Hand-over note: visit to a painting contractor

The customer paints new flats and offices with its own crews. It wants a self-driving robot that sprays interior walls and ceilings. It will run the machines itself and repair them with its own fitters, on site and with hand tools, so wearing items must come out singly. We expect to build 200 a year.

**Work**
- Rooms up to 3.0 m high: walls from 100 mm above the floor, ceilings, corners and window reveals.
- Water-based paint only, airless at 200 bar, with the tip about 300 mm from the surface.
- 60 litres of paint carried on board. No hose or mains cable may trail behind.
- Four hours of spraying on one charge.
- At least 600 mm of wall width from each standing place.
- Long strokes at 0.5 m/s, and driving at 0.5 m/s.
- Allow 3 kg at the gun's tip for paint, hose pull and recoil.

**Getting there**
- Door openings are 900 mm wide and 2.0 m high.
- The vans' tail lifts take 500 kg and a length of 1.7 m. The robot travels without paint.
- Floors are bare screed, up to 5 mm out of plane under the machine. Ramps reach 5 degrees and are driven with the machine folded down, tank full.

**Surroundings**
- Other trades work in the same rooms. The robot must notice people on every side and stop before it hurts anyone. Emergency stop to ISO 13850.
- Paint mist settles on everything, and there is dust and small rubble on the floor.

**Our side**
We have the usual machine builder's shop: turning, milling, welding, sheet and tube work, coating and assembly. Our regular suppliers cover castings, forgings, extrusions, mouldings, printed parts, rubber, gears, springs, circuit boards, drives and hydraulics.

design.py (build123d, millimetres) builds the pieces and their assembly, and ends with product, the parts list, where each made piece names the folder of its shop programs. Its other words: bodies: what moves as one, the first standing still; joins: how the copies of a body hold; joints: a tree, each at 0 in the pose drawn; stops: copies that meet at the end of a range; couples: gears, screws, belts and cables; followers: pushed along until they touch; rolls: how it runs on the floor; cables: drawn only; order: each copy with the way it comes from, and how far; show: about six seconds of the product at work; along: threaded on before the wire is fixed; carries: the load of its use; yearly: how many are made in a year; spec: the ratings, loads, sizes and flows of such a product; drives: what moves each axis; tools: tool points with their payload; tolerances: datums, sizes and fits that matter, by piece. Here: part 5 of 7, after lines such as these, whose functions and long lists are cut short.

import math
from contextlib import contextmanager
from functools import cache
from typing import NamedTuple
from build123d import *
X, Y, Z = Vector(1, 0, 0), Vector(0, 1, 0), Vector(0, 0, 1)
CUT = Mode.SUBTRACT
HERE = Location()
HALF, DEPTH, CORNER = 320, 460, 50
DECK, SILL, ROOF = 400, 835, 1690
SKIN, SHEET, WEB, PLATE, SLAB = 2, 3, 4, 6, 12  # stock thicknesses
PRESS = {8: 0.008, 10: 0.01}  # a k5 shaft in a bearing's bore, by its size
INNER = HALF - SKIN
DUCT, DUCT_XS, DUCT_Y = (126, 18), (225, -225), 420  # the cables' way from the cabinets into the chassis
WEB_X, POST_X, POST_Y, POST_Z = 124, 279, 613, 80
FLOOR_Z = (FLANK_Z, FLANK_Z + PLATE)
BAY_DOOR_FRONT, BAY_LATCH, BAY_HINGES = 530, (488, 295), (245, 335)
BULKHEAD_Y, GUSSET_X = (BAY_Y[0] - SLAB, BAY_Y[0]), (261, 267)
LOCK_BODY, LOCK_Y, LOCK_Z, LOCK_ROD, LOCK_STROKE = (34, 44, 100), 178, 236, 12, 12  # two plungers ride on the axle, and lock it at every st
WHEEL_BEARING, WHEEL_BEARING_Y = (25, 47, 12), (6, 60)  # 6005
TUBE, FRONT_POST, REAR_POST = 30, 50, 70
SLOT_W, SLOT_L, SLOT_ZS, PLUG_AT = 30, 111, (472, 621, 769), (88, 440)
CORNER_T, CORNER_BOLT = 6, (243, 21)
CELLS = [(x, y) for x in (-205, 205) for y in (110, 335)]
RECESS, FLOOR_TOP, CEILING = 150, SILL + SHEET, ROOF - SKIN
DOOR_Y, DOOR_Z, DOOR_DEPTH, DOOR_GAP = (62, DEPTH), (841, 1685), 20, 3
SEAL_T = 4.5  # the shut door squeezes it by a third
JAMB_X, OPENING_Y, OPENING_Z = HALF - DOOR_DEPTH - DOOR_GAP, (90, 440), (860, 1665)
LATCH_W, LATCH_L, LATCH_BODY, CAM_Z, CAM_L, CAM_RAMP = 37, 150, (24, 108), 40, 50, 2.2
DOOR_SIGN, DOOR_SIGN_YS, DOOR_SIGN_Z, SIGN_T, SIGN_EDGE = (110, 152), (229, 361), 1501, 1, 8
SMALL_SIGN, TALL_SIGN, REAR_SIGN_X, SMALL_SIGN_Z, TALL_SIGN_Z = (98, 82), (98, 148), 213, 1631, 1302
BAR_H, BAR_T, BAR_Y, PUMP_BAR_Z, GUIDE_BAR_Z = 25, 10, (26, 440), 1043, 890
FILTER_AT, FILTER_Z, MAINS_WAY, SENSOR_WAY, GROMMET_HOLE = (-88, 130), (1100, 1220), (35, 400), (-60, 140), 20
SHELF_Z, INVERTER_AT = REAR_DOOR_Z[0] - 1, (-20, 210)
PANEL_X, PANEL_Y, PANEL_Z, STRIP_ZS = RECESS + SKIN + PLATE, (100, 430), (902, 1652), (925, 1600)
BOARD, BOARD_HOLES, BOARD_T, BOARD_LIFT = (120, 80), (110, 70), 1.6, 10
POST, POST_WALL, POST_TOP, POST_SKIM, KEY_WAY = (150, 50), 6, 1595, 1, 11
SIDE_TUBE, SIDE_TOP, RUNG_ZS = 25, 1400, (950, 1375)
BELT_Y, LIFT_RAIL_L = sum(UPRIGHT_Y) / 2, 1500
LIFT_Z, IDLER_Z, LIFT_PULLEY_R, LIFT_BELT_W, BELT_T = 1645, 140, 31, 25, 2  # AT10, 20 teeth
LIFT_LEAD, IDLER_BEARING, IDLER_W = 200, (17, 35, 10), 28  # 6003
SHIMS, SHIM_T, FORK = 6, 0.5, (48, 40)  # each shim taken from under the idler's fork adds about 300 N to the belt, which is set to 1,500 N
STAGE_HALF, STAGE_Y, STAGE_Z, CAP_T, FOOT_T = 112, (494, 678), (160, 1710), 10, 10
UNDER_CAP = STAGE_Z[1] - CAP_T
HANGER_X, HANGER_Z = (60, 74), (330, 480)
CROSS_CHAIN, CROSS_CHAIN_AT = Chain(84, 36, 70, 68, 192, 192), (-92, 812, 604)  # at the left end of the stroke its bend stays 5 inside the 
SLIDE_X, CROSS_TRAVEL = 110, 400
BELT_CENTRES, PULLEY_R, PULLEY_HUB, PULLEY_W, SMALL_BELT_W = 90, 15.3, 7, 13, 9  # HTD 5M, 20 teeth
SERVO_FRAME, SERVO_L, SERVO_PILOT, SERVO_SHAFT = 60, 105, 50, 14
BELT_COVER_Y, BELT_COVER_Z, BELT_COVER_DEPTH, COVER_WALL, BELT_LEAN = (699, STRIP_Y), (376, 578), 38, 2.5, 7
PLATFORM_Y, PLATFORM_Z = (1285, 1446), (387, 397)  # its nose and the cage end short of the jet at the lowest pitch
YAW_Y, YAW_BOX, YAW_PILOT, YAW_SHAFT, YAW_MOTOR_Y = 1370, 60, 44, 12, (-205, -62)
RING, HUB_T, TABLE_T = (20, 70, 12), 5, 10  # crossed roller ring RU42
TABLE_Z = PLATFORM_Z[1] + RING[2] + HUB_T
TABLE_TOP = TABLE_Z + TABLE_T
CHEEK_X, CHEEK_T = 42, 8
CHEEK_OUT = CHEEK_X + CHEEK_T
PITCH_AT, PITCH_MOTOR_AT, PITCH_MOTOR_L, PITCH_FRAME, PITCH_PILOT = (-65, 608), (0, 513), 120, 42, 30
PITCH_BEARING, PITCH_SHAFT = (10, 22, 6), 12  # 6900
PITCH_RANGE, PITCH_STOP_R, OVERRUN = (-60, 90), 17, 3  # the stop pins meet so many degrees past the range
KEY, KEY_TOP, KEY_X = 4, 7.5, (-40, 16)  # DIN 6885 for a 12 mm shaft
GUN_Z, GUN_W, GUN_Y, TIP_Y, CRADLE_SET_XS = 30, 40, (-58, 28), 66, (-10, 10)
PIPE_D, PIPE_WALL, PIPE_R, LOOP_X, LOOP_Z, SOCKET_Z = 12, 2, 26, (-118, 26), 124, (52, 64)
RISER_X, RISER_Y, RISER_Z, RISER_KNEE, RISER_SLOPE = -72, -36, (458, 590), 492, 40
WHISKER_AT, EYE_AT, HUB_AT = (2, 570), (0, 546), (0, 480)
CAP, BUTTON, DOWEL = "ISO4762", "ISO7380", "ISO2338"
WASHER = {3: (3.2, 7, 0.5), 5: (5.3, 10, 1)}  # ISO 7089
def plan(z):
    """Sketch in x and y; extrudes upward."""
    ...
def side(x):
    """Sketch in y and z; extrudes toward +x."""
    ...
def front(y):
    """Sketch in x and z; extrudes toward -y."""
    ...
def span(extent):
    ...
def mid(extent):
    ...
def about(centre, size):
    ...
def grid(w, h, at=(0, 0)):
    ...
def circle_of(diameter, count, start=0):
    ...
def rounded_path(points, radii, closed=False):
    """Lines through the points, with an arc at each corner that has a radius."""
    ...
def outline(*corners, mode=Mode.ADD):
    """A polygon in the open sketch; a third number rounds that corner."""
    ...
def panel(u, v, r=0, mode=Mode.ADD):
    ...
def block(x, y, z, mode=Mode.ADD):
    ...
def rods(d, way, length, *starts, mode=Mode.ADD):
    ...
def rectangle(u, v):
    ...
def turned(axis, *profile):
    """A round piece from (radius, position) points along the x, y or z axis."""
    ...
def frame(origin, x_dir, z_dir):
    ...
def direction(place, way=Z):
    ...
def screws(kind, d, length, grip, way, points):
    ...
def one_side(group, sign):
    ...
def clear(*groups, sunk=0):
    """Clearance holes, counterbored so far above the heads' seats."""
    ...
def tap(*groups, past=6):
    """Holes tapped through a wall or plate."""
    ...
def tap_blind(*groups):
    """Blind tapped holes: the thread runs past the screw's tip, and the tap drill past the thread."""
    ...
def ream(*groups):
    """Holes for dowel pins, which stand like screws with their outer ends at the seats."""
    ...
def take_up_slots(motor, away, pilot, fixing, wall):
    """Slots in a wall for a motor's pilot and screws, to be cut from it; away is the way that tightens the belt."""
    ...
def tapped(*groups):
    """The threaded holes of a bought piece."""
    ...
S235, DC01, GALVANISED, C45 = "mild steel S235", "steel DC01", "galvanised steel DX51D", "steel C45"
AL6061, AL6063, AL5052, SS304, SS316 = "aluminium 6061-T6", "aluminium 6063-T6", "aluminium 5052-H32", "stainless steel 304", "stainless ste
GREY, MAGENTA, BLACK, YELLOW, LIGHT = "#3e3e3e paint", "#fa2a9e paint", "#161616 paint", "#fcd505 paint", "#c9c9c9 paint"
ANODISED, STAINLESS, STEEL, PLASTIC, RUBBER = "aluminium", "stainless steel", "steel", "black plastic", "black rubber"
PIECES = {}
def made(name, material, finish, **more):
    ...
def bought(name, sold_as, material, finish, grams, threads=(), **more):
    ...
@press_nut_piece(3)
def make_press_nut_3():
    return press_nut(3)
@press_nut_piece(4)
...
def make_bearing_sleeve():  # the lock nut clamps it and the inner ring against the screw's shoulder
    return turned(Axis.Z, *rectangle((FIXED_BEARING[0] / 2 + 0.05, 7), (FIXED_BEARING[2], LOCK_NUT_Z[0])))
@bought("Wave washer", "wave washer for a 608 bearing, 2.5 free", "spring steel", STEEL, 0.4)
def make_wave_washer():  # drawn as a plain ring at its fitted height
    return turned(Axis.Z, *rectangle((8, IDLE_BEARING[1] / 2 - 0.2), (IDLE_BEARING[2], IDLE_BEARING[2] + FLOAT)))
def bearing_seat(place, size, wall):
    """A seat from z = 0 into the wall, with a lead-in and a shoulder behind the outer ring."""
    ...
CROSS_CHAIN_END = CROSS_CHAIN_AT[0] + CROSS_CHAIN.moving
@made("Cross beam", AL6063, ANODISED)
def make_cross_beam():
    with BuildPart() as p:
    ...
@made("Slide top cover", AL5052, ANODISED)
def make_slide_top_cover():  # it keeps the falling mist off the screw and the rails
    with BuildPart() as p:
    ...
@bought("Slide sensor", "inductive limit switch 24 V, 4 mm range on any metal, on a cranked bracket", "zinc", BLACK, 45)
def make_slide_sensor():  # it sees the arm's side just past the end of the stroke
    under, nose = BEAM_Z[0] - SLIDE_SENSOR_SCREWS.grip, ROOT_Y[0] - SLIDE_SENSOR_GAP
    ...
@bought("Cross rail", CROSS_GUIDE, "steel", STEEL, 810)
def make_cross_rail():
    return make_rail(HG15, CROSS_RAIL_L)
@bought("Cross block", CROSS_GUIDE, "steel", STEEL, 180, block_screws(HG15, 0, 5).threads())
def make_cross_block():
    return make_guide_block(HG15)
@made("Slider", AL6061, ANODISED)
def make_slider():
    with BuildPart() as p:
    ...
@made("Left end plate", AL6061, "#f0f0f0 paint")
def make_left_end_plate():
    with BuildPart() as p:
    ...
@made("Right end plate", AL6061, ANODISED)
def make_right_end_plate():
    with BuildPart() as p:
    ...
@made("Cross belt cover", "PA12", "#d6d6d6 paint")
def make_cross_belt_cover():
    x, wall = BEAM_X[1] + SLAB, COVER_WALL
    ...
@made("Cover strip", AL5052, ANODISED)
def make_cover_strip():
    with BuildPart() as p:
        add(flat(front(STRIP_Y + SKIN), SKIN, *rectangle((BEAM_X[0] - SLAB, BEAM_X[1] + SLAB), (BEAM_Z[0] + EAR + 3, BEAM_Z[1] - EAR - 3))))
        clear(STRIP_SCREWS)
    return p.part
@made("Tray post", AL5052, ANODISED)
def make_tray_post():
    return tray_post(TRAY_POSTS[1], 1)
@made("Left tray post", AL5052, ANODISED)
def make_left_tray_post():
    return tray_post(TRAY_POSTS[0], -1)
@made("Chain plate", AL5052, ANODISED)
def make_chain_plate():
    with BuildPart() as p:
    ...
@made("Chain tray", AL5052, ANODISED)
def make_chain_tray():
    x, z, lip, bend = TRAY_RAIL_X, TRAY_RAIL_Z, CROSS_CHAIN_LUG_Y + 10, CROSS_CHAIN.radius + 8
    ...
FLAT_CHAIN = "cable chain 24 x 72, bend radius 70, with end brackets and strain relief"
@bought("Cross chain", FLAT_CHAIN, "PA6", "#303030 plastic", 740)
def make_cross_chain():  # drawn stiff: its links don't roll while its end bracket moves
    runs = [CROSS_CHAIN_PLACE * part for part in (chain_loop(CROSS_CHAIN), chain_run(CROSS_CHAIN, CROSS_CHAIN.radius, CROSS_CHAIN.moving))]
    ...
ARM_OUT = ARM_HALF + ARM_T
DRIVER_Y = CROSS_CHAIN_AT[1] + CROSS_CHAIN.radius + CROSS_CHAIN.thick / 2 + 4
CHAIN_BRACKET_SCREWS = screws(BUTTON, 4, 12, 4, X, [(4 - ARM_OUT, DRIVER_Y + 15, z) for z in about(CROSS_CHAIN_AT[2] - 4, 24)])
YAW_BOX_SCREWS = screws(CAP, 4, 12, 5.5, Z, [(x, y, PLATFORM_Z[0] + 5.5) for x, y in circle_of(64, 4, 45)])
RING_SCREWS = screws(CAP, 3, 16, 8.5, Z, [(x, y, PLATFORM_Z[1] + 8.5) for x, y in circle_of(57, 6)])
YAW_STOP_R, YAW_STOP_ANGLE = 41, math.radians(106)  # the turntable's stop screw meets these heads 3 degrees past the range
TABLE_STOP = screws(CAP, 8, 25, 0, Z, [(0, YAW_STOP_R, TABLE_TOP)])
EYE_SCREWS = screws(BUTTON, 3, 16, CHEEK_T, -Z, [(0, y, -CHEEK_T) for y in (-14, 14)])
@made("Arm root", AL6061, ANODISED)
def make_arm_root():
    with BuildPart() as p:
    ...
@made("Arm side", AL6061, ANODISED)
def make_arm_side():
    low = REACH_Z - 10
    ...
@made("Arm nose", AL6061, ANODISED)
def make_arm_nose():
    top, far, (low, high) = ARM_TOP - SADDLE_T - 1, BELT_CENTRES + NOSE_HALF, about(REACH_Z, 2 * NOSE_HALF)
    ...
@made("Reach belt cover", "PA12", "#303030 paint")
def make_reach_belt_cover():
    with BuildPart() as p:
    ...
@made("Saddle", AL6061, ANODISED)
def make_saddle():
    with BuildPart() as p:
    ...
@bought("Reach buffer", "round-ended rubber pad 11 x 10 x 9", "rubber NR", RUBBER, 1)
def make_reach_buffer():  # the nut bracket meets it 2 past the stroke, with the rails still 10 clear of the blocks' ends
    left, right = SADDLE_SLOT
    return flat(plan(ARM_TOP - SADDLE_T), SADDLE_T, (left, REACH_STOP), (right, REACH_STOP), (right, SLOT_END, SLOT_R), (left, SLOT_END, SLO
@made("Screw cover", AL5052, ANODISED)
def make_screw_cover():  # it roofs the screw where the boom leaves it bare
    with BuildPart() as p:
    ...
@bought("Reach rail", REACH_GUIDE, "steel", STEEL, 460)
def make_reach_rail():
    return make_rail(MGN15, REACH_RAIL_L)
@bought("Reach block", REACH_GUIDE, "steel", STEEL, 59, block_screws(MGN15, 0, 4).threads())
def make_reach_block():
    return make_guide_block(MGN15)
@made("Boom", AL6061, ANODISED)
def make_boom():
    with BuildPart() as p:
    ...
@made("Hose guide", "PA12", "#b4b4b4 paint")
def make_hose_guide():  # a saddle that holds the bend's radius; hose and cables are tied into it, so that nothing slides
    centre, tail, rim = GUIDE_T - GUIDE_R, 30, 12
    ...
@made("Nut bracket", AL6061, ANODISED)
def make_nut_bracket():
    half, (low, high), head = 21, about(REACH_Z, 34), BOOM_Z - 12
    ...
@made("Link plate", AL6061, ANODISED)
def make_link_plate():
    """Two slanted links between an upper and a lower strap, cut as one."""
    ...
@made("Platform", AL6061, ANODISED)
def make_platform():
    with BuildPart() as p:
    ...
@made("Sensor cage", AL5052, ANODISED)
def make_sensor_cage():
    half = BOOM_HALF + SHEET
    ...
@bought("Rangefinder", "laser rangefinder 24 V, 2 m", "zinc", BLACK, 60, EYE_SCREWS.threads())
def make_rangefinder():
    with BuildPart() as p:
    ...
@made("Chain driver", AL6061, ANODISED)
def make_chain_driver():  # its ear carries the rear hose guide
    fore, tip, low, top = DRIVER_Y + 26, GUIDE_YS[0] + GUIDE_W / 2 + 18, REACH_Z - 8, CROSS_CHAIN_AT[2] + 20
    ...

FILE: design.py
@bought("Cross chain end bracket", FLAT_CHAIN, "PA6", "#303030 plastic", 40)
def make_cross_chain_end_bracket():  # it holds the last link, and is screwed to the driver
    t, low, top = CHAIN_BRACKET_SCREWS.grip, CROSS_CHAIN_AT[2] - 28, CROSS_CHAIN_AT[2] + CROSS_CHAIN.width / 2
    x, face = (-ARM_OUT, CROSS_CHAIN_END - SLIDE_X), DRIVER_Y - t
    with BuildPart() as p:
        with BuildSketch(side(x[0])):
            outline((face, low), (DRIVER_Y, low), (DRIVER_Y, top + t, 3), (face - CROSS_CHAIN.thick, top + t), (face - CROSS_CHAIN.thick, top), (face, top))
        extrude(amount=span(x))
        block((-ARM_OUT, t - ARM_OUT), (face, DRIVER_Y + 26), (low, low + 48))
        clear(CHAIN_BRACKET_SCREWS)
    return p.part


# ================================================================ head
YAW_SERVO = "servo gearmotor 48 V 100 W, right-angle planetary 50:1, 13 N m at its output, with absolute encoder"  # 0.32 N m x 50 x 0.82
PITCH_SERVO = "servo gearmotor 48 V 50 W, strain wave gear 50:1, 5.4 N m at its output, with absolute encoder and brake 15 N m"  # 0.16 N m x 50 x 0.68
SLEWING_RING, SWIVEL = "crossed roller bearing RU42, 20 x 70 x 12, sealed", "high-pressure swivel 1/4 inch, 35 MPa, with compression ends for 12 mm tube"
GUN = "automatic airless spray gun with solenoid valve 24 V 12 W, 25 MPa, reversible tip and 7/8-14 guard"
HUB_Z, YAW_KEY = (PLATFORM_Z[1] + 2, TABLE_Z + 4), (4, YAW_SHAFT / 2 + 1.8)  # DIN 6885 keyway: width, and reach from the axis
YAW_MOTOR_Z = PLATFORM_Z[0] - YAW_BOX / 2
YAW_SET_SCREW = frame((YAW_SHAFT / 2 + 0.4 * YAW_KEY[0] + 10, 0, TABLE_Z - HUB_T / 2), Y, X)
TABLE_SCREWS = screws(CAP, 3, 25, HUB_T + TABLE_T, Z, [(x, y, TABLE_TOP) for x, y in circle_of(28, 6, 30)])
CHEEK_SCREWS = screws(CAP, 4, 20, TABLE_T, -Z, [(CHEEK_X + CHEEK_T / 2, y, TABLE_Z) for y in (-18, 5, 28)]).paired()
PITCH = Pos(0, *PITCH_AT)
PITCH_SEATS = frame((-CHEEK_X, *PITCH_AT), Z, -X), frame((CHEEK_X, *PITCH_AT), Z, X)
PITCH_MOTOR = frame((-CHEEK_OUT, *PITCH_MOTOR_AT), Z, X)
PITCH_RUN = Vector(0, *PITCH_AT) - Vector(0, *PITCH_MOTOR_AT)
PITCH_MOTOR_SCREWS = screws(CAP, 3, 14, CHEEK_T + WASHER[3][2], Z, [(x, y, CHEEK_T + WASHER[3][2]) for x, y in circle_of(46, 4, 45)])
CRADLE_PIN = screws(DOWEL, 6, 24, 12, X, [(GUN_W / 2 + 12, PITCH_STOP_R, 0)])
PITCH_STOP_LEAD = OVERRUN + 2 * math.degrees(math.asin(CRADLE_PIN.d / 2 / PITCH_STOP_R))
CHEEK_PINS = screws(DOWEL, 6, 24, CHEEK_T, X, [(CHEEK_OUT, *circle_of(2 * PITCH_STOP_R, 1, end + lead)[0]) for end, lead in zip(PITCH_RANGE, about(0, 2 * PITCH_STOP_LEAD))]).at(PITCH)
PITCH_COVER_SCREWS = screws(BUTTON, 3, 8, COVER_WALL, -Z, [(x, y, -PITCH_MOTOR_L - COVER_WALL) for x, y in ((13, 13), (-13, -13))])
PITCH_PLUG = Vector(0, PITCH_FRAME / 2, -55)  # on the rear face: the underside passes close over the boom
SWIVEL_SCREWS = screws(BUTTON, 4, 10, 4, -X, [(-CHEEK_OUT - 4, PITCH_AT[0] + y, PITCH_AT[1]) for y in (-18, 18)])
ELBOW_SCREWS = screws(BUTTON, 4, 16, CHEEK_T, X, [(-CHEEK_X, RISER_Y + 17, z) for z in about(RISER_Z[0], 12)])
WHISKER_SCREWS = screws(BUTTON, 4, 16, CHEEK_T, X, [(-CHEEK_X, WHISKER_AT[0], z) for z in about(WHISKER_AT[1], 16)])
HEAD_EYE, HEAD_HUB = frame((CHEEK_OUT, *EYE_AT), -Z, X), frame((CHEEK_OUT, *HUB_AT), Y, X)
GUN_SCREWS = screws(CAP, 5, 30, 22, -Z, [(0, y, -12) for y in (-16, 16)])
RISER_DROP = (RISER_Y - PITCH_AT[0]) / math.tan(math.radians(RISER_SLOPE))
RISER_PATH = [(RISER_X, RISER_Y, RISER_Z[0]), (RISER_X, RISER_Y, RISER_KNEE), (RISER_X, PITCH_AT[0], RISER_KNEE + RISER_DROP), (RISER_X, PITCH_AT[0], RISER_Z[1])]

LOOP_PATH = [(LOOP_X[0], 0, SOCKET_Z[0]), (LOOP_X[0], 0, LOOP_Z), (LOOP_X[1], 0, LOOP_Z), (LOOP_X[1], 0, SOCKET_Z[0])]

HOSE_PORT, PAINT_BORE = (-CHEEK_OUT, RISER_Y, RISER_Z[0] - 5), 5  # the hose leaves inward, behind the cheeks, where it clears the links at every yaw
HOSE_NUT_ROOM = 24  # the left cheek's edge is relieved round the hose's nut, which is 22 over its corners


def passage(*corners):
    """Drillings for the paint that meet at the corners."""
    for k, (a, b) in enumerate(zip(map(Vector, corners), map(Vector, corners[1:]))):
        way, lead = (b - a).normalized(), 3 * (k > 0)
        rods(PAINT_BORE, way, (b - a).length + lead, a - way * lead, mode=CUT)


@bought("Yaw gearbox", YAW_SERVO, "aluminium", "#9a9a9a paint", 650, YAW_BOX_SCREWS.threads())
def make_yaw_gearbox():
    with BuildPart() as p:
        add(square_body(plan(PLATFORM_Z[0] - YAW_BOX), YAW_BOX, YAW_BOX, 1))
        block(about(0, 50), (YAW_MOTOR_Y[1], 0), about(YAW_MOTOR_Z, 50))
        rods(YAW_PILOT - 0.04, Z, 3, (0, 0, PLATFORM_Z[0]))
        rods(YAW_SHAFT, Z, 50, (0, 0, PLATFORM_Z[0] - 40), mode=CUT)
        tapped(YAW_BOX_SCREWS)
    return p.part


@bought("Yaw motor", YAW_SERVO, "aluminium", "#3a3a3a paint", 560)
def make_yaw_motor():
    return square_body(Plane((0, YAW_MOTOR_Y[1], YAW_MOTOR_Z), X, -Y), PITCH_FRAME, span(YAW_MOTOR_Y), 3)


@bought("Yaw drive output", YAW_SERVO, "steel", STEEL, 60)
def make_yaw_drive_output():
    with BuildPart() as p:
        rods(YAW_SHAFT, Z, TABLE_Z + 42 - PLATFORM_Z[0], (0, 0, PLATFORM_Z[0] - 40))
        with Locations((0, 0, TABLE_Z - 14)):
            keyed(YAW_SHAFT, YAW_KEY[0], 16)
    return p.part


@bought("Yaw outer ring", SLEWING_RING, "steel", STEEL, 200)
def make_yaw_outer_ring():
    with BuildPart() as p:
        add(turned(Axis.Z, *rectangle((21, RING[1] / 2), (PLATFORM_Z[1], PLATFORM_Z[1] + RING[2]))))
        clear(RING_SCREWS, sunk=RING[2])
    return p.part


@bought("Yaw inner ring", SLEWING_RING, "steel", STEEL, 90, TABLE_SCREWS.threads())
def make_yaw_inner_ring():
    with BuildPart() as p:
        add(turned(Axis.Z, *rectangle((RING[0] / 2, 21), (PLATFORM_Z[1], PLATFORM_Z[1] + RING[2]))))
        tapped(TABLE_SCREWS)
    return p.part


@made("Yaw hub", C45, "blackened steel")
def make_yaw_hub():
    r, bore, (low, high) = RING[0] / 2 - 0.02, YAW_SHAFT / 2, HUB_Z
    with BuildPart() as p:
        add(turned(Axis.Z, (bore + 0.4, low), (r - 0.5, low), (r, low + 0.5), (r, TABLE_Z - HUB_T), (19.5, TABLE_Z - HUB_T), (19.5, TABLE_Z), (r, TABLE_Z), (r, high - 0.5), (r - 0.5, high), (bore, high), (bore, low + 0.4)))
        block((0, YAW_KEY[1]), about(0, YAW_KEY[0]), HUB_Z, CUT)
        rods(3, X, RING[0], (0, 0, YAW_SET_SCREW.position.Z), mode=CUT)
        clear(TABLE_SCREWS)
    return p.part


@made("Turntable", AL6061, ANODISED)
def make_turntable():
    with BuildPart() as p:
        with BuildSketch(plan(TABLE_Z)):
            panel(about(0, 2 * CHEEK_OUT + 4), (-30, YAW_STOP_R + 10), 10)
            Circle(RING[0] / 2, mode=CUT)
        extrude(amount=TABLE_T)
        clear(TABLE_SCREWS, CHEEK_SCREWS)
        tap(TABLE_STOP)
    return p.part


def cheek(sign):
    back, top = PITCH_AT[0] - 25, PITCH_AT[1] + 23
    with BuildPart() as p:
        with BuildSketch(side(min(sign * CHEEK_X, sign * CHEEK_OUT))):
            outline((-26, TABLE_TOP), (36, TABLE_TOP), (26, 470, 30), (26, 588, 8), (-30, 596, 10), (-46, top, 10), (back, top, 16), (back, PITCH_AT[1] - 20, 12), (-26, 548, 20))
        extrude(amount=CHEEK_T)
        bearing_seat(PITCH_SEATS[sign > 0], PITCH_BEARING, CHEEK_T)
        tap_blind(CHEEK_SCREWS)
    return p.part


@made("Left cheek", AL6061, ANODISED)
def make_left_cheek():
    with BuildPart() as p:
        add(cheek(-1))
        add(take_up_slots(PITCH_MOTOR, -PITCH_RUN.normalized(), PITCH_PILOT, PITCH_MOTOR_SCREWS, CHEEK_T), mode=CUT)
        rods(HOSE_NUT_ROOM, X, CHEEK_T, HOSE_PORT, mode=CUT)
        clear(ELBOW_SCREWS, WHISKER_SCREWS)
        tap(SWIVEL_SCREWS)
    return p.part


@made("Right cheek", AL6061, ANODISED)
def make_right_cheek():
    with BuildPart() as p:
        add(cheek(1))
        clear(EYE_SCREWS.at(HEAD_EYE, HEAD_HUB))
        ream(CHEEK_PINS)
    return p.part


@bought("Pitch motor", PITCH_SERVO, "aluminium", BLACK, 620, PITCH_MOTOR_SCREWS.threads() + PITCH_COVER_SCREWS.threads())
def make_pitch_motor():
    with BuildPart() as p:
        add(square_body(plan(-PITCH_MOTOR_L), PITCH_FRAME, PITCH_MOTOR_L, 1))
        rods(PITCH_PILOT - 0.04, Z, 3, (0, 0, 0))
        rods(PITCH_SHAFT, -Z, 43, (0, 0, 3), mode=CUT)
        tapped(PITCH_MOTOR_SCREWS, PITCH_COVER_SCREWS)
    return p.part


@bought("Pitch drive output", PITCH_SERVO, "steel", STEEL, 30)
def make_pitch_drive_output():
    end = CHEEK_T + PULLEY_HUB + PULLEY_W
    with BuildPart() as p:
        rods(PITCH_SHAFT, Z, end + 40, (0, 0, -40))
        block((-KEY_TOP, 0), about(0, KEY), (CHEEK_T + 1, end - 1))
    return p.part


@made("Pitch motor cover", "PA12", "#3c3c3c paint")
def make_pitch_motor_cover():
    inside = PITCH_FRAME + 1
    with BuildPart() as p:
        with BuildSketch(plan(-0.5)):
            RectangleRounded(inside + 4, inside + 4, 2)
        extrude(amount=0.5 - PITCH_MOTOR_L - COVER_WALL)
        block(about(0, inside), about(0, inside), (-PITCH_MOTOR_L, 0), CUT)
        rods(12, Y, inside, (0, 0, PITCH_PLUG.Z), mode=CUT)
        clear(PITCH_COVER_SCREWS)
    return p.part


@bought("Pitch belt", "toothed belt GT3 330-5M-9", "rubber CR", RUBBER, 12)
def make_pitch_belt():
    return make_belt(PITCH_RUN.length, PULLEY_R, SMALL_BELT_W)


@made("Pitch shaft", "stainless steel 303", STAINLESS)
def make_pitch_shaft():
    r, journal, end = PITCH_SHAFT / 2 - 0.01, (PITCH_BEARING[0] + PRESS[PITCH_BEARING[0]]) / 2, CHEEK_X + PITCH_BEARING[2]
    half = [(0, end), (journal - 0.5, end), (journal, end - 0.5), (journal, CHEEK_X), (r, CHEEK_X)]
    with BuildPart() as p:
        add(turned(Axis.X, *half, *((radius, -x) for radius, x in reversed(half))))
        add(make_pitch_key(), mode=CUT)
    return p.part


@bought("Pitch key", "parallel key DIN 6885 A 4 x 4 x 56", "steel", STEEL, 7)
def make_pitch_key():
    with BuildPart() as p:
        with BuildSketch(front(KEY_TOP)), Locations((mid(KEY_X), 0)):
            SlotOverall(span(KEY_X), KEY)
        extrude(amount=KEY)
    return p.part


def cradle_blank():
    low, high = GUN_SCREWS.seats[0].position.Z, GUN_Z - GUN_W / 2
    with BuildPart() as p:
        with BuildSketch(side(-GUN_W / 2)):
            panel(about(0, 48), (low, high), 2)
            Circle(PITCH_SHAFT / 2, mode=CUT)
        extrude(amount=GUN_W)
        clear(GUN_SCREWS)
        ream(CRADLE_PIN)
        rods(5, -Z, -low, *((x, 0, 0) for x in CRADLE_SET_XS), mode=CUT)
    return p.part


@made("Gun cradle", AL6061, ANODISED)
def make_gun_cradle():
    with BuildPart() as p:
        add(cradle_blank())
        block(about(0, GUN_W), (0, KEY_TOP + 0.3), about(0, KEY), CUT)
    return p.part


@bought("Spray gun", GUN, "stainless steel 316", BLACK, 620, GUN_SCREWS.threads())
def make_spray_gun():  # the needle valve isn't drawn, so the passage stands open
    with BuildPart() as p:
        add(square_body(Plane((0, GUN_Y[1], GUN_Z), X, -Y), GUN_W, span(GUN_Y), 3))
        with Locations((0, 0, GUN_Z)):
            add(turned(Axis.Y, (0, -103), (9, -103), (11, -88), (16, -86), (19, -78), (19, GUN_Y[0]), (12, GUN_Y[0]), (12, GUN_Y[1] + 12), (0, GUN_Y[1] + 12)))
        block((0, LOOP_X[1] + 8), about(0, 18), about(GUN_Z, 18))
        rods(16, Z, SOCKET_Z[1] - GUN_Z, (LOOP_X[1], 0, GUN_Z))
        rods(PIPE_D, Z, span(SOCKET_Z), (LOOP_X[1], 0, SOCKET_Z[0]), mode=CUT)
        passage((LOOP_X[1], 0, SOCKET_Z[0]), (LOOP_X[1], 0, GUN_Z), (0, 0, GUN_Z), (0, GUN_Y[1] + 12, GUN_Z))
        tapped(GUN_SCREWS)
    return p.part


@bought("Tip guard", GUN, "PA6", "#f23a12 plastic", 60)
def make_tip_guard():
    start = GUN_Y[1] + 12
    with BuildPart() as p:
        rods(28, Y, TIP_Y - start, (0, start, GUN_Z))
        for sign in (-1, 1):
            with BuildSketch(side(-9)), Locations((0, GUN_Z)):
                outline((TIP_Y - 16, sign * 9), (TIP_Y, sign * 5), (TIP_Y + 48, sign * 30), (TIP_Y + 48, sign * 34), (TIP_Y, sign * 32))
                outline((TIP_Y, sign * 13), (TIP_Y + 32, sign * 29), (TIP_Y + 4, sign * 28), mode=CUT)
            extrude(amount=18)
        rods(9, Z, 40, (0, start + 9, GUN_Z - 10), mode=CUT)
        passage((0, start, GUN_Z), (0, TIP_Y, GUN_Z))
    return p.part


@bought("Spray tip", GUN, "stainless steel 316", BLACK, 20)
def make_spray_tip():
    y = GUN_Y[1] + 21
    with BuildPart() as p:
        rods(9, Z, 38, (0, y, GUN_Z - 10))
        block(about(0, 7), (y - 24, y + 6), (GUN_Z + 25, GUN_Z + 34))
        rods(3, Y, 10, (0, y - 5, GUN_Z), mode=CUT)  # the carbide orifice isn't drawn
    return p.part


@bought("Swivel", SWIVEL, "stainless steel 316", STAINLESS, 190)
def make_swivel():
    y, z = PITCH_AT
    with BuildPart() as p:
        rods(24, -X, 48, (-CHEEK_OUT, y, z))
        block((-CHEEK_OUT - SWIVEL_SCREWS.grip, -CHEEK_OUT), about(y, 46), about(z, 26))
        rods(18, -Z, z - RISER_Z[1] + span(SOCKET_Z), (RISER_X, y, z))
        rods(PIPE_D, -Z, span(SOCKET_Z), RISER_PATH[-1], mode=CUT)
        rods(10, -X, 14, (-CHEEK_OUT - 34, y, z), mode=CUT)
        passage(RISER_PATH[-1], (RISER_X, y, z), (-CHEEK_OUT - 34, y, z))
        clear(SWIVEL_SCREWS)
    return p.part


@bought("Swivel elbow", SWIVEL, "stainless steel 316", STAINLESS, 110)
def make_swivel_elbow():
    x = LOOP_X[0]
    with BuildPart() as p:
        rods(10, -X, 14, (-CHEEK_OUT - 34, 0, 0))
        rods(15, X, -CHEEK_OUT - 48 - x + 8, (x - 8, 0, 0))
        with Locations((x, 0, 0)):
            add(turned(Axis.Z, (0, -8), (6, -8), (6, 14), (10, 17), (10, 29), (6, 32), (8, 36), (8, SOCKET_Z[1]), (PIPE_D / 2, SOCKET_Z[1]), (PIPE_D / 2, SOCKET_Z[0]), (0, SOCKET_Z[0])))
        passage((-CHEEK_OUT - 34, 0, 0), (x, 0, 0), LOOP_PATH[0])
    return p.part


@bought("Hose elbow", "panel elbow 1/4 NPSM to 12 mm tube, 35 MPa", "stainless steel 316", STAINLESS, 110, ELBOW_SCREWS.threads())
def make_hose_elbow():
    with BuildPart() as p:
        block((RISER_X - 9, -CHEEK_OUT), (RISER_Y - 9, RISER_Y + 24), about(RISER_Z[0], 2 * span(SOCKET_Z)))
        rods(PIPE_D, Z, span(SOCKET_Z), RISER_PATH[0], mode=CUT)
        passage(HOSE_PORT, (RISER_X, RISER_Y, HOSE_PORT[2]), RISER_PATH[0])
        tapped(ELBOW_SCREWS)
    return p.part


def pipe(points):
    path = rounded_path([Vector(point) for point in points], [PIPE_R] * len(points))
    with BuildPart() as p:
        with BuildSketch(Plane(points[0])):
            Circle(PIPE_D / 2)
            Circle(PIPE_D / 2 - PIPE_WALL, mode=CUT)
        sweep(path=path)
    return p.part


@made("Riser pipe", SS316, STAINLESS)
def make_riser_pipe():
    return pipe(RISER_PATH)


@made("Loop pipe", SS316, STAINLESS)
def make_loop_pipe():
    return pipe(LOOP_PATH)


@bought("Whisker switch", "limit switch 24 V with spring whisker", "zinc", "#2c2c2c paint", 160, WHISKER_SCREWS.threads())
def make_whisker_switch():  # the whisker is drawn rigid
    y, z = WHISKER_AT
    with BuildPart() as p:
        with BuildSketch(side(-CHEEK_OUT)):
            panel(about(y, 24), about(z, 28), 3)
        extrude(amount=-66)
        with Locations((-CHEEK_OUT, y, z)):
            add(turned(Axis.X, (0, -60), (11, -60), (9, -72), (5, -76), (5, -82), (1.8, -82), (1.8, -168), (0, -168)))
        tapped(WHISKER_SCREWS)
    return p.part


@bought("Head junction box", "four-port sensor and valve junction box M8, 24 V", "PBT-GF30", "#b8b8b8 plastic", 70, EYE_SCREWS.threads())
def make_head_junction_box():
    with BuildPart() as p:
        with BuildSketch():
            RectangleRounded(30, 64, 3)
        extrude(amount=16)
        rods(9, Z, 4, *((x, y, 16) for x, y in grid(14, 30)))
        tapped(EYE_SCREWS)
    return p.part


# ================================================================ layout: where each copy goes, what carries it, and the order of assembly
PLACES, BODIES, JOINS, ORDER = {}, {"frame": []}, [], []
BENCH = [ORDER]


def copies(name, body, *places):
    """Lists copies of a piece on a body, and gives their names."""
    known, places = PLACES.setdefault(name, []), places or [HERE]
    names = [f"{name}-{len(known) + k + 1}" for k in range(len(places))]
    known += places
    BODIES.setdefault(body, []).extend(names)
    return names


def put(names, *moves, **more):
    """One step; the moves lead from the place outward."""
    step = {"put": list(names), **more}
    if len(moves) == 1:
        step.update({"from": [round(v, 6) for v in moves[0].normalized()], "travel": round(moves[0].length, 1)})
    elif moves:
        step["path"] = [[round(v, 3) for v in move] for move in moves]
    BENCH[-1].append(step)
    return names


def fit(name, body, move, *places):
    return put(copies(name, body, *places), *([move] if move else []))


def fit_unit(move, place, *parts):
    """The (name, body) parts of one bought unit."""
    return put([copy for name, body in parts for copy in copies(name, body, place)], *([move] if move else []))


def join(names, others, how):
    JOINS.extend([name, others[k % len(others)], how] for k, name in enumerate(names))
    return names


def weld(name, others, move, *places, body="frame"):  # one neighbour is named, and the piece is welded to all that it touches in its weldment
    return join(fit(name, body, move, *places), others, "weld")

def fasten(body, *groups, then=(), **more):
    """Screws go in along their axes; inside a housing, "then" is the rest of their way."""
    for group in groups:
        name = f"{'Cap' if group.kind == CAP else 'Button'} screw M{group.d}x{group.length} with thread lock"
        PIECES[name] = {"bought": f"{group.kind} M{group.d}x{group.length}"}
        ways = {}
        for seat in group.seats:
            ways.setdefault(tuple(round(v, 6) + 0 for v in direction(seat)), []).append(seat)
        for way, seats in ways.items():
            put(copies(name, body, *seats), Vector(way) * (group.length + 2), *then, **more)


def nuts(body, group):
    PIECES[f"Nut M{group.d}"] = {"bought": f"ISO4032 M{group.d}"}
    for seat in group.seats:
        fit(f"Nut M{group.d}", body, direction(seat, -Z) * 15, seat * Pos(0, 0, -group.grip) * Rot(180, 0, 0))


def fasten_on_washers(body, group):
    name = f"Washer M{group.d}"
    PIECES[name] = {"bought": f"ISO7089 M{group.d}"}
    fit(name, body, direction(group.seats[0]) * 10, *(seat * Pos(0, 0, -WASHER[group.d][2]) for seat in group.seats))
    fasten(body, group)


def dowel(body, group, *hosts):
    """The pins are pressed in along their axes."""
    name = f"Dowel pin {group.d}x{group.length}"
    PIECES[name] = {"bought": f"{DOWEL} {group.d}x{group.length}"}
    join(fit(name, body, direction(group.seats[0]) * (group.length + 2), *(seat * Pos(0, 0, -group.length) for seat in group.seats)), hosts, "press")


def press_nuts(sheet, body, *groups, wall=SKIN):
    for group in groups:
        ways = {}
        for seat in group.seats:
            ways.setdefault(tuple(round(v, 6) + 0 for v in direction(seat, -Z)), []).append(seat * Pos(0, 0, -group.grip - wall))
        for way, places in ways.items():
            join(fit(f"Knurled press nut M{group.d}", body, Vector(way) * 6, *places), sheet, "press")
    return sheet


def fit_with_nuts(name, body, move, *groups, place=HERE, wall=SKIN):
    """A sheet gets its nuts on the bench, and then goes in."""
    with group(f"{name.lower()} {len(PLACES.get(name, [])) + 1}", move):
        sheet = press_nuts(fit(name, body, None, place), body, *(screws.at(place) for screws in groups), wall=wall)
    return sheet


def set_screw(body, d, length, place):
    name = f"Set screw M{d}x{length} with thread lock"
    PIECES[name] = {"bought": f"ISO4026 M{d}x{length}"}
    fit(name, body, direction(place) * (length + 12), place)


def bearing(number, place, move, inner_body, outer_body):
    for ring in ("inner", "outer"):
        PIECES[f"Bearing {number} {ring} ring"] = {"bought": f"BEARING {number}"}
    return fit_unit(move, place, (f"Bearing {number} inner ring", inner_body), (f"Bearing {number} outer ring", outer_body))


def floor_scanner(place, way):
    fit_unit(way * 110, place, ("Floor scanner base", "frame"), ("Floor scanner window", "frame"))
    fasten("frame", FLOOR_SCANNER_SCREWS.at(place))


def guides(rail, block_name, rail_body, block_body, places, blocks, move):
    """Rails with their blocks; gives the blocks' names."""
    names = copies(block_name, block_body, *blocks)
    put(copies(rail, rail_body, *places) + names, *([move] if move else []))
    return names


def pulley_screw(bore, body, place):
    seat, length = {8: (FLAT, 8), 12: (KEY_TOP, 5), 14: (SERVO_SHAFT / 2 - 1, 6)}[bore]
    set_screw(body, 4, length, place * frame((seat + length, 0, PULLEY_HUB / 2), Z, X))


def lay_belt(belt, body, place):
    return put(copies(belt, body, place), in_place="wound")  # an endless belt, laid round both flanged pulleys


def small_belt_drive(belt, belt_place, body, move, *pulleys):
    """Two (bore, body, place) pulleys slide onto their shafts with the belt round them, and get their set screws."""
    with group(f"{body} belt drive", move):
        names = [fit(f"Pulley {bore}", pulley_body, move if k else None, place)[0] for k, (bore, pulley_body, place) in enumerate(pulleys)]
        names += lay_belt(belt, body, belt_place)
    for pulley in pulleys:
        pulley_screw(*pulley)
    return names


def press_bearing(number, seat, shaft, inner_body, outer_body):
    """A bearing is pressed onto a shaft's end by its inner ring, with the shaft's other end on the anvil."""
    join(bearing(number, seat, direction(seat) * 15, inner_body, outer_body)[:1], shaft, "press")


def idle_bearing(seat, screw, body):
    fit("Wave washer", body, direction(seat, -Z) * 15, seat)
    join(bearing(608, seat, direction(seat, -Z) * 15, screw, body)[:1], [f"{screw.capitalize()}-1"], "press")


def fixed_bearing(seat, screw, body):
    bearing(6000, seat, direction(seat, -Z) * 15, screw, body)
    fit("Bearing keeper", body, direction(seat, -Z) * 15, seat)
    fasten(body, KEEPER_SCREWS.at(seat))


def lock_screw(seat, screw):
    PIECES["Screw lock nut with thread lock"] = {"bought": "ISO4035 M10x1"}
    fit("Bearing sleeve", screw, direction(seat) * 35, seat)
    fit("Screw lock nut with thread lock", screw, direction(seat) * 35, seat * Pos(0, 0, LOCK_NUT_Z[0]))


@contextmanager
def group(name, *moves, **more):
    """What is built aside first, and then goes in as one."""
    BENCH.append([])
    yield
    ORDER.append({"group": name, "steps": BENCH.pop()})
    put([f"@{name}"], *moves, **more)


def shifted(x0, x1):
    """The left-hand place of a piece that lies from x0 to x1 and looks the same from both sides."""
    return Pos(-x0 - x1, 0, 0)


def turned_over(z):
    return Pos(0, 0, 2 * z) * Rot(0, 180, 0)


def turned_round(y):
    return Pos(0, 2 * y, 0) * Rot(0, 0, 180)


def hang(door, places, *then):
    for place in places:
        fit_unit(direction(place, -Y) * 20, place, ("Hinge post leaf", "frame"), ("Hinge door leaf", door))
    fasten(door, HINGE_SCREWS.at(*places), then=then)
    fasten("frame", HINGE_POST_SCREWS.at(*places), then=then)


def lock(door, name, place, cam="Latch cam", turn=0):
    pivot, inward = place * Pos(0, 0, CAM_Z) * Rot(0, turn, 0), direction(place, Y)
    put(copies("Latch", door, place) + copies("Latch spindle", name, pivot), inward * -40)
    fasten(door, LATCH_SCREWS.at(place))
    LATCHES[name] = (door, pivot, fit(cam, name, inward * 30, pivot))
    fasten(name, CAM_SCREW.at(pivot))


def sign_on(name, size, body, *places):
    fit(name, body, direction(places[0], -Y) * 10, *places)
    fasten(body, sign_screws(size).at(*places))


def grommets(name, wall, z, *points):
    join(fit(name, "frame", Z * 15, *(Pos(*point, z) for point in points)), wall, "snap")


LATCHES = {}

# ---------------------------------------------------------------- chassis, welded upside down on its deck
deck = fit("Deck", "frame", None)
bay = weld("Battery bay", deck, -Z * 260)
join(weld("Bay front", bay, Y * 20), deck, "weld")
weld("Bay end", bay, -X * 40)
weld("Battery strip", bay, X * 650)
weld("Battery guide", bay, X * 500)
bulkhead = join(weld("Rear bulkhead", deck, -Y * 40), bay, "weld")
weld("Rear gusset", bulkhead, -Z * 200, HERE, shifted(*GUSSET_X))
slot_wall = weld("Slot wall", deck, -Z * 200)
join(fit_with_nuts("Rear skirt", "frame", -Z * 200, HINGE_POST_SCREWS.at(*BAY_HINGE_PLACES), *SKIRT_SCREWS), deck, "weld")
weld("Scanner hood", slot_wall, -Z * 120)
weld("Shelf edge", weld("Guard shelf", slot_wall, -Z * 60), -Z * 60)
webs = weld("Front web", deck, -Z * 320, HERE, shifted(WEB_X, WEB_X + PLATE))
weld("Flank plate", deck, -Z * 260, HERE, shifted(INNER - WEB, INNER))
weld("Front bulkhead", webs, -Z * 320, HERE, shifted(WEB_X + PLATE, INNER - WEB))
floors = weld("Outrigger floor", webs, -Z * 160, HERE, turned_over(mid(FLOOR_Z)))
weld("Post rib", floors, -Z * 160, HERE, shifted(WEB_X + PLATE, POST_X))
weld("Axle post", floors, -Z * 160, HERE, shifted(POST_X, POST_X + PLATE))
weld("Front axle plate", webs, Y * 40)
weld("Ledge arm", floors, Y * 100, *BOX_PLACES)
rim = weld("Deck rim", deck, -Y * 700)
join(fit("Safety edge", "frame", -Y * 700), rim, "glue")
fasten("frame", *SKIRT_SCREWS)
LOCKS = {"right axle lock": HERE, "left axle lock": turned_round(LOCK_Y)}
for name, place in LOCKS.items():
    fit_unit(-Z * 220, place, ("Axle lock", "frame"), ("Axle lock plunger", name))
    fasten("frame", LOCK_SCREWS.at(place))

put(copies("Pivot outer ring", "frame", PIVOT) + copies("Pivot inner ring", "rocker", PIVOT), -Y * 5, -Z * 140)
fasten("frame", PIVOT_OUTER_SCREWS.at(PIVOT))
put(copies("Pivot spigot", "rocker", PIVOT), -Y * 12, -Z * 120)
fit("Rear axle plate", "rocker", -Y * 200)
fasten("rocker", PIVOT_INNER_SCREWS.at(PIVOT))

ROLLER_HINGES, TYRES, AXLES = [], {}, {corner: "rocker" if corner.startswith("rear") else "frame" for corner in WHEELS}
for corner, (place, hand) in WHEELS.items():
    wheel, axle, out, word = f"{corner} wheel", AXLES[corner], direction(place, Y), "Left-hand" if hand < 0 else "Right-hand"
    gearbox, motor, output = put([*copies("Wheel gearbox", axle, place), *copies("Wheel motor", axle, place), *copies("Wheel drive output", wheel, place)], out * -4, -Z * 100)
    with group(f"{corner} hub", out * 40):
        fit("Wheel housing", axle, None, place)
        bearing(6005, place * frame((0, WHEEL_BEARING_Y[1], 0), X, Y), out * 25, wheel, axle)
        fit("Wheel shaft", wheel, out * 85, place)
        fit("Wheel spacer", wheel, out * -70, place)
        bearing(6005, place * frame((0, WHEEL_BEARING_Y[0], 0), X, Y), out * -25, wheel, axle)
        fit("Wheel washer", wheel, out * -15, place)
        fit("Wheel lock nut", wheel, out * -15, place)
    fasten(axle, HOUSING_SCREWS.at(place))
    with group(f"{corner} mudguard", out * 140):
        weld("Mudguard lug", fit("Mudguard", axle, None, place), out * -10, place, body=axle)
    fasten(axle, GUARD_SCREWS.at(place))
    TYRES[wheel] = []
    for k, seat in enumerate(roller_places(hand), 1):
        TYRES[wheel] += copies(f"{word} Mecanum roller", f"{corner} roller {k}", place * seat)
        ROLLER_HINGES.append((f"{corner} roller {k}", wheel, place * seat))
    put(copies(f"{word} Mecanum hub", wheel, place) + TYRES[wheel], out * 130)
    fasten(wheel, WHEEL_BOLTS.at(place))
    fit("Wheel disc", wheel, out * 20, place)
    fasten(wheel, DISC_SCREWS.at(place))

fit_unit(-Z * 160, HERE, ("Scanner base", "frame"), ("Scanner window", "frame"))
fasten("frame", SCANNER_SCREWS)
for sign, place in FLANK_SCANNERS.items():
    floor_scanner(place, X * sign)
fit("Battery", "frame", X * 650)
fasten("frame", BATTERY_SCREWS)
fit("Left cover", "frame", -X * 30)
fit("Right cover", "frame", X * 30)
fasten("frame", BAY_END_SCREWS, FLANK_SCREWS.paired())

# ---------------------------------------------------------------- mast
with group("fixed mast", Z * 100):
    foot = fit("Mast foot", "frame", None)
    post = weld("Mast post", foot, Z * 30)
    post += weld("Mast head", post, Z * 30)
    left, up = shifted(*SIDE_X), Pos(0, 0, span(RUNG_ZS))
    uprights = weld("Mast rear upright", foot, Z * 30, HERE, left)
    weld("Mast front upright", foot, Z * 30, HERE, left)
    for place, way in ((HERE, X), (left, -X)):
        weld("Mast rung", uprights[way.X < 0:][:1], way * 40, place, place * up)
    for name in ("Lower mast panel", "Upper mast panel"):
        for place, way, upright in zip((HERE, shifted(SIDE_X[0] + 1.5 * SKIN, SIDE_X[0] + 2.5 * SKIN)), (X, -X), uprights):
            weld(name, [upright], way * 40, place)
    left = shifted(POST[0] / 2, SIDE_X[0])
    weld("Mast tie", post, -Y * 40, HERE, up, left, left * up)
    fit("Stage stop", "frame", Y * 20)
    fit("Stage sensor", "frame", Y * 20)
    fasten("frame", STOP_SCREWS, STAGE_SENSOR_SCREWS)
fasten("frame", MAST_BOLTS)

with group("stage", Z * 90, Y * 340):
    fit("Stage foot", "stage", None)
    for k in range(SHIMS):
        fit("Tension shim", "stage", Z * 10, Pos(0, 0, k * SHIM_T))
    with group("idler", Z * 40):
        fit("Idler fork", "stage", None)
        with group("idler wheel", Z * 70):
            fit("Lift idler", "lift idler", None, IDLER_PLACE)
            for z, way in ((-IDLER_W / 2, -X), (IDLER_W / 2 - IDLER_BEARING[2], X)):
                bearing(6003, IDLER_PLACE * Pos(0, 0, z), way * 20, "stage", "lift idler")
        fit("Idler shim", "stage", Z * 70, IDLER_PLACE * Pos(0, 0, -IDLER_W / 2 - 1), IDLER_PLACE * Pos(0, 0, IDLER_W / 2))
        fit("Idler axle", "stage", X * 60, IDLER_PLACE)
    fasten("stage", FORK_SCREWS)
    for k, (hand, place) in enumerate((("left", turned_round(BELT_Y)), ("right", HERE))):
        with group(f"{hand} upright", Z * 120):
            fit("Stage upright", "stage", None, place)
            for rails, blocks, brake, body, way, off in ((REAR_RAILS, FIXED_BLOCKS, FIXED_BRAKE, "frame", -Y, Z), (FRONT_RAILS, CARRIAGE_BLOCKS, CARRIAGE_BRAKE, "carriage", Y, -Z)):
                names = guides("Lift rail", "Lift block", "stage", body, [rails[k]], blocks[2 * k:2 * k + 2], way * 30)
                if hand == "right":  # slid on from the rail's end, with the outer block on its keeper
                    names += put(copies("Rail brake", body, brake), off * 200, aside={names[off.Z > 0]: list(off * 320)})
                fasten("stage", LIFT_RAIL_SCREWS.at(rails[k]), aside={name: list(off * 260) for name in names})
    fasten("stage", STAGE_FOOT_SCREWS)
    dowel("stage", FOOT_DOWELS, "Stage foot-1")
    fit("Stage head", "stage", Z * 30)
    fasten("stage", STAGE_HEAD_SCREWS)
    dowel("stage", HEAD_DOWELS, "Stage head-1")
    fit("Lift motor mount", "stage", Z * 30)
    fasten("stage", MOUNT_SCREWS)
    fit("Buffer", "stage", Z * 20, *CARRIAGE_BUFFERS)
    fit("Top buffer", "stage", -Z * 20, TOP_BUFFER)
    fit("Stage buffer", "stage", Z * 12, *STAGE_BUFFERS)
    for sign in (1, -1):
        fit("Cover spacer", "stage", X * 15 * sign, *(place for place in STANDOFFS if place.position.X * sign > 0))
    fit("Left stage cover", "stage", -X * 60)
    fit("Chain arm", "stage", -X * 30)
    fasten("stage", STAGE_COVER_SCREWS.mirrored(), CHAIN_ARM_SCREWS)
    fit_unit(-X * 160, LIFT_DRIVE_PLACE, ("Lift gearbox", "stage"), ("Lift motor", "stage"), ("Lift drive output", "lift pulley"))
    fasten("stage", LIFT_GEARBOX_SCREWS.at(LIFT_DRIVE_PLACE))
    fit("Lift pulley", "lift pulley", X * 100, LIFT_PULLEY_PLACE)
    set_screw("lift pulley", 6, 8, LIFT_PULLEY_PLACE * LIFT_SET_SCREW)
    clamps = (("frame", FIXED_CLAMP), ("carriage", CARRIAGE_CLAMP))
    for body, clamp in clamps:
        fit("Belt clamp plate", body, direction(clamp) * 60, clamp)
    put(copies("Lift belt", "stage", frame((0, BELT_Y, IDLER_Z), Y, X)), in_place="wound")  # laid round the idler before its axle goes in, and looped through the head
    for body, clamp in clamps:
        fit("Belt spacer", body, direction(clamp) * 40, clamp)
        fasten(body, CLAMP_SCREWS.at(clamp))
    with group("pulley stand", X * 60):
        stand = fit("Pulley stand", "stage", None)
        join(bearing(6004, STAND_SEAT, X * 20, "lift pulley", "stage")[1:], stand, "press")
    fasten("stage", STAND_SCREWS)
    with group("carriage", Y * 40):
        fit("Carriage plate", "carriage", None)
        fit("Hanger", "carriage", Y * 20, HERE, shifted(*HANGER_X))
        fasten("carriage", HANGER_SCREWS)
    fasten("carriage", CARRIAGE_BLOCK_SCREWS, CARRIAGE_SPACER_SCREWS.at(CARRIAGE_CLAMP))
    fit("Stage cap", "stage", Z * 30)
    fit("Mast bellows", "stage", Y * 40)
    fit("Right stage cover", "stage", X * 60)
    fasten("stage", CAP_SCREWS, BELLOWS_TOP_SCREWS, BELLOWS_FOOT_SCREWS, STAGE_COVER_SCREWS, STAGE_TOP_SCREWS, CAP_EDGE_SCREWS)
    brushes = fit("Mast brush", "stage", Y * 15, HERE, turned_over(mid((STAGE_Z[0], UNDER_CAP))))
    join(brushes, ["Right stage cover-1", "Left stage cover-1"], "glue")
    fit("Pulley guard", "stage", -Y * 20)
    fasten("stage", STAGE_BACK_SCREWS)
    fit("Top buffer", "stage", Z * 20, *FEELERS)
    fit("Sensor lug", "stage", Z * 20)
    fit("Ceiling sensor", "stage", -Z * 20)
    fasten("stage", LUG_SCREWS, CEILING_SENSOR_SCREWS)
fasten("frame", FIXED_BLOCK_SCREWS, FIXED_SPACER_SCREWS.at(FIXED_CLAMP))
fit("Scanner skid", "frame", Y * 30)
fasten("frame", SKID_SCREWS)
floor_scanner(FRONT_SCANNER, Y)
fit("Front ledge", "frame", Z * 30, *BOX_PLACES)
for place in BOX_PLACES:
    fit_with_nuts("Tool box", "frame", Z * 30, CATCH_SCREWS.at(*CATCH_PLACES), place=place)
fasten("frame", BOX_SCREWS.at(*BOX_PLACES))
fit("Tool box lid", "frame", Z * 30, *BOX_PLACES)
for place in CATCH_PLACES:
    fit("Toggle catch", "frame", direction(place, X) * 15, *(box * place for box in BOX_PLACES))
fasten("frame", CATCH_SCREWS.at(*CATCH_PLACES).at(*BOX_PLACES))

# ---------------------------------------------------------------- tank frame, tank and cabinet
fit("Weighing cell", "frame", Z * 30, *CELL_PLACES)
fasten("frame", CELL_SCREWS.at(*CELL_PLACES))
with group("tank frame", Z * 100):
    left = shifted(*FRAME_X)
    guard = fit("Rear guard", "frame", None)
    weld("Frame foot", guard, Y * 50, HERE, turned_over(DECK + CORNER_T / 2))
    weld("Frame lug", guard, Y * 50, HERE, turned_over(SILL - CORNER_T / 2))
    up = Pos(0, 0, SILL - DECK - TUBE)
    rails = weld("Side rail", weld("Rear post", guard, Y * 30, HERE, left), Y * 30, HERE, left, up, left * up)
    posts = weld("Front post", rails, Y * 30, HERE, left)
    join(rails[2:], posts, "weld")
    for name in ("Lower front rail", "Upper front rail", "Frame sheet"):
        join(weld(name, posts, Y * 40), posts[1:], "weld")
    for sign, place in ((1, HERE), (-1, shifted(*STOP_PLATE_X))):
        weld("Stop plate", [posts[sign < 0]], X * 40 * sign, place)
    for sign in (-1, 1):
        join(fit("Hole plug", "frame", X * 15 * sign, frame((sign * HALF, *PLUG_AT), Z, X * sign)), [f"Rear post-{1 + (sign < 0)}"], "snap")
        fit("Flank stop ring", "frame", X * 60 * sign, FLANK_STOP_PLACES[sign])
        fit("Flank stop button", "frame", X * 60 * sign, FLANK_STOP_PLACES[sign])
        fit("Flank stop nut", "frame", X * -40 * sign, FLANK_STOP_PLACES[sign])
fasten("frame", FRAME_REAR_BOLTS, then=(Y * 40, Z * 450))
fasten("frame", FRAME_FRONT_BOLTS, then=(-Y * 40, Z * 450))
for name in ("Left cable entry", "Right cable entry"):
    join(put(copies(name, "frame"), Z * 20, -Y * 20, Z * 450), deck, "glue")
with group("tank", Z * 420):
    tray = fit("Tank tray", "frame", None)
    floor = weld("Tank floor", tray, Z * 30)
    wall = weld("Tank wall", floor, Z * 30)
    weld("Tank front", wall, Y * 30)
    sump = weld("Sump", floor, -Z * 30)
    weld("Sump floor", sump, -Z * 10)
    drain = weld("Drain pipe", sump, -Z * 30)
    join(fit_unit(-Z * 40, COCK_PLACE, ("Drain cock", "frame"), ("Drain cock lever", "drain cock"))[:1], drain, "weld")
    top = join(fit_with_nuts("Tank top", "frame", Z * 30, FILL_SCREWS, LANCE_SCREWS, RETURN_SCREWS), wall, "weld")
    weld("Vent pipe", top, Z * 20)
    fit("Suction lance", "frame", Z * 390)
    join(fit("Lid gasket", "frame", Z * 10), top, "glue")
    with group("tank lid", Z * 30):
        lid = fit("Tank lid", "frame", None)
        weld("Lid lip", lid, -Z * 10)
        weld("Lid handle", lid, Z * 10)
    fit("Return tube", "frame", Z * 130)
    fasten("frame", RETURN_SCREWS)
    fit("Lid thumb screw", "frame", Z * 12, *FILL_SCREWS.seats, *LANCE_SCREWS.seats)
join(tray * len(CELLS), [f"Weighing cell-{k + 1}" for k in range(len(CELLS))], "rests")

with group("cabinet", Z * 900):
    front_wall = press_nuts(fit("Front wall", "frame", None), "frame", *WALL_NUTS)
    floors = weld("Cabinet floor", front_wall, -Z * 30, HERE, turned_over(SILL + SHEET / 2))
    shells = join([fit_with_nuts(name, "frame", -Y * 30, *SHELL_NUTS[sign])[0] for name, sign in (("Right shell", 1), ("Left shell", -1))], floors, "weld")
    join(shells, front_wall, "weld")
    for sign, shell, place in ((1, shells[:1], HERE), (-1, shells[1:], shifted(PANEL_X - PLATE, PANEL_X))):
        weld("Panel strip", shell, X * 30 * sign, place, place * Pos(0, 0, span(STRIP_ZS)))
    pockets = weld("Pocket", shells[::-1], Y * 30, *POCKET_PLACES)
    jambs = weld("Door jamb", floors, Z * 860, HERE, shifted(JAMB_X - SKIN, JAMB_X))
    shelf = fit_with_nuts("Recess shelf", "frame", -Y * 460, INVERTER.screws().at(INVERTER_PLACE), wall=SHEET)
    join(shelf * 3, front_wall + shells, "weld")
    weld("Earth stud", shelf, Z * 20, *EARTH_PLACES[:2])
    weld("Door stop", shells, -Y * 40)
    roof = fit_with_nuts("Roof", "frame", Z * 30, *ROOF_NUTS)
    join(roof * 3, front_wall + shells, "weld")
    join(weld("Hose duct", shelf, Z * 340), roof, "weld")
    grommets("Shelf grommet", shelf, SHELF_Z - SHEET, MAINS_WAY)
    grommets("Roof grommet", roof, CEILING, SENSOR_WAY)
    join(fit("Wall grommet", "frame", -Y * 15, WALL_GROMMET_PLACE), front_wall, "snap")
    join(fit("Duct bush", "frame", Z * 20, *(Pos(x, DUCT_Y, FLOOR_TOP) for x in DUCT_XS)), floors, "glue")
    for place, inward, shell in zip((HERE, shifted(RECESS, RECESS + SKIN)), (-X, X), shells):
        join(put(copies("Edge guard", "frame", place), Y * 12, inward * 60, -Y * 480), [shell], "clamp")
    with group("pump", -Z * 500):
        fit("Pump shelf", "frame", None)
        fit("Pump bar", "frame", -Z * 20)
        fit("Left pump bar", "frame", -Z * 20)
        fasten("frame", PUMP_SHELF_SCREWS)
        fit_unit(Z * 120, HERE, ("Pump", "frame"), ("Pump gear cover", "frame"), ("Pump packing nut", "frame"))
        fasten("frame", PUMP_SCREWS)
    fasten("frame", PUMP_BAR_SCREWS)
    fit("Guide bar", "frame", -Z * 80, HERE, shifted(RECESS - BAR_T, RECESS))
    fasten("frame", GUIDE_BAR_SCREWS)
    nuts("frame", GUIDE_BAR_SCREWS)
    fit("Inverter", "frame", -Y * 400, INVERTER_PLACE)
    fasten("frame", INVERTER.screws().at(INVERTER_PLACE), then=(Z * 150, -Y * 400))
    fit_unit(-Y * 70, POCKET_PLACES[0], ("Stop collar", "frame"), ("Stop button", "frame"))
    put(copies("Stop contact block", "frame", POCKET_PLACES[0]), Y * 60, -X * 160)
    put(copies("Reset button", "frame", RESET_PLACE), X * 30, -Y * 100)
    put(copies("Reset contact block", "frame", RESET_PLACE), -X * 20, Y * 70, -X * 140)
    fit("Isolator knob", "frame", -Y * 70, POCKET_PLACES[1])
    put(copies("Isolator body", "frame", POCKET_PLACES[1]), Y * 60, X * 160)
    for place in LAMP_PLACES:
        fit_unit(Z * 30, place, ("Lamp base", "frame"), ("Lamp dome", "frame"))
        fasten("frame", LAMP_SCREWS.at(place), then=(-Z * 40, X * math.copysign(120, place.position.X)))
    for place, way_out in zip(FAN_PLACES, (X * 160, -X * 160)):
        put(copies("Filter fan", "frame", place), -Y * 60, way_out)
    fasten("frame", FAN_SCREWS.at(*FAN_PLACES))
    for sign, hand in ((-1, "Left"), (1, "Right")):
        out = X * sign
        with group(f"{hand.lower()} panel", out * 170):
            press_nuts(fit(f"{hand} panel", "frame", None), "frame", *(one_side(fixing, sign) for fixing in PANEL_NUTS))
            for name, (size, places) in DEVICES.items():
                here = [place for place in places if place.position.X * sign > 0]
                if here:
                    fit(name, "frame", out * 20, *here)
                    fasten("frame", size.screws().at(*here))
            if sign < 0:
                rail = fit("DIN rail", "frame", out * 20, DIN_RAIL_PLACE)
                fasten("frame", DIN_SCREWS.at(DIN_RAIL_PLACE))
                for name, (size, places) in CLIPPED.items():
                    join(fit(name, "frame", out * 20, *places), rail, "clamp")
                fit("Board spacer", "frame", out * 20, *BOARD_POSTS)
                fit("Output board", "frame", out * 20, BOARD_PLACE * Pos(0, 0, BOARD_LIFT))
                fasten("frame", BOARD_SCREWS.at(BOARD_PLACE))
        fasten("frame", PANEL_SCREWS if sign > 0 else PANEL_SCREWS.mirrored())
        join(fit("Door seal", "frame", out * 40, HERE if sign > 0 else shifted(JAMB_X, JAMB_X + SEAL_T)), jambs[sign < 0:], "glue")
for sign in (-1, 1):
    fasten("frame", one_side(CABINET_FRONT_BOLTS, sign), then=(Z * 30, -Y * 30, X * 160 * sign))
    fasten("frame", one_side(CABINET_REAR_BOLTS, sign), then=(Z * 30, Y * 100, X * 100 * sign))

# ---------------------------------------------------------------- roof, signs, doors and chains
put(copies("Inverter fan", "frame", INVERTER_FAN_PLACE), -Y * 20, Vector(60, 0, -40), -Y * 460)
fasten("frame", INVERTER_FAN_SCREWS.at(INVERTER_FAN_PLACE))
fit("Tilt base", "frame", Z * 20)
fit("Tilt fork", "frame", Z * 20)
fasten("frame", TILT_BASE_SCREWS)
fit("Radio box", "frame", Z * 50)
fit("Hose union", "frame", Z * 20)
fasten("frame", TILT_SCREWS, UNION_SCREWS)
sign_on("Small sign", SMALL_SIGN, "frame", *SMALL_SIGN_PLACES.values())
sign_on("Tall sign", TALL_SIGN, "frame", *TALL_SIGN_PLACES.values())
for sign, door in ((-1, "left door"), (1, "right door")):
    with group(door, Y * 8, X * 40 * sign):
        press_nuts(fit(door.capitalize(), door, None), door, *DOOR_NUTS[sign])
        sign_on("Door sign", DOOR_SIGN, door, *DOOR_SIGN_PLACES[sign])
        if sign < 0:
            fit_with_nuts("Hatch", door, X * 30, HATCH_SCREWS)
            fasten(door, HATCH_SCREWS)
        for level, place in zip(("lower", "upper"), LATCH_PLACES[sign]):
            lock(door, f"{door} {level} latch", place, turn=180 * (sign > 0))
    hang(door, HINGE_PLACES[sign], Y * 10, X * 80 * sign)
for door, hinges, latch, cam, hook, slide, out, swing in (
    ("rear door", REAR_HINGE_PLACES, REAR_LATCH_PLACE, "Latch cam", (REAR_DOOR_HALF, DOOR_DEPTH + DOOR_GAP - 1, 0), -X * 10, -Y, 4.6),
    ("battery door", BAY_HINGE_PLACES, BAY_LATCH_PLACE, "Cranked latch cam", (INNER, BAY_DOOR_FRONT, 0), -Y * 8, X, 0.6),
):
    with group(door, slide, out * 60, turn={"at": list(hook), "axis": [0, 0, 1], "angle": swing}):  # hooked in by its cam, and swung shut
        leaf = press_nuts(fit(door.capitalize(), door, None), door, HINGE_SCREWS.at(*hinges))
        if door == "rear door":
            join(fit("Earth stud", door, Y * 30, EARTH_PLACES[2]), leaf, "weld")
        lock(door, f"{door} latch", latch, cam)
    hang(door, hinges)
put(copies("Lift chain", "frame") + copies("Lift chain moving run", "stage"), Y * 15, -X * 160)
with group("main chain", Z * 5, X * 160):
    put(copies("Main chain", "frame") + copies("Main chain moving end", "carriage"))
    fit("Chain hanger", "frame", Z * 60)
    fasten("frame", CHAIN_CHEEK_SCREWS)
fasten("frame", CHAIN_END_SCREWS, CHAIN_HANGER_SCREWS)
fasten("stage", LIFT_CHAIN_SCREWS)
fit("Left roof conduit", "frame", Z * 30, CONDUIT_PLACES[0])
fit("Right roof conduit", "frame", Z * 30, CONDUIT_PLACES[1])
fasten("frame", CONDUIT_SCREWS.at(*CONDUIT_PLACES))

# ---------------------------------------------------------------- cross slide
SLIDER = Pos(SLIDE_X, 0, 0)
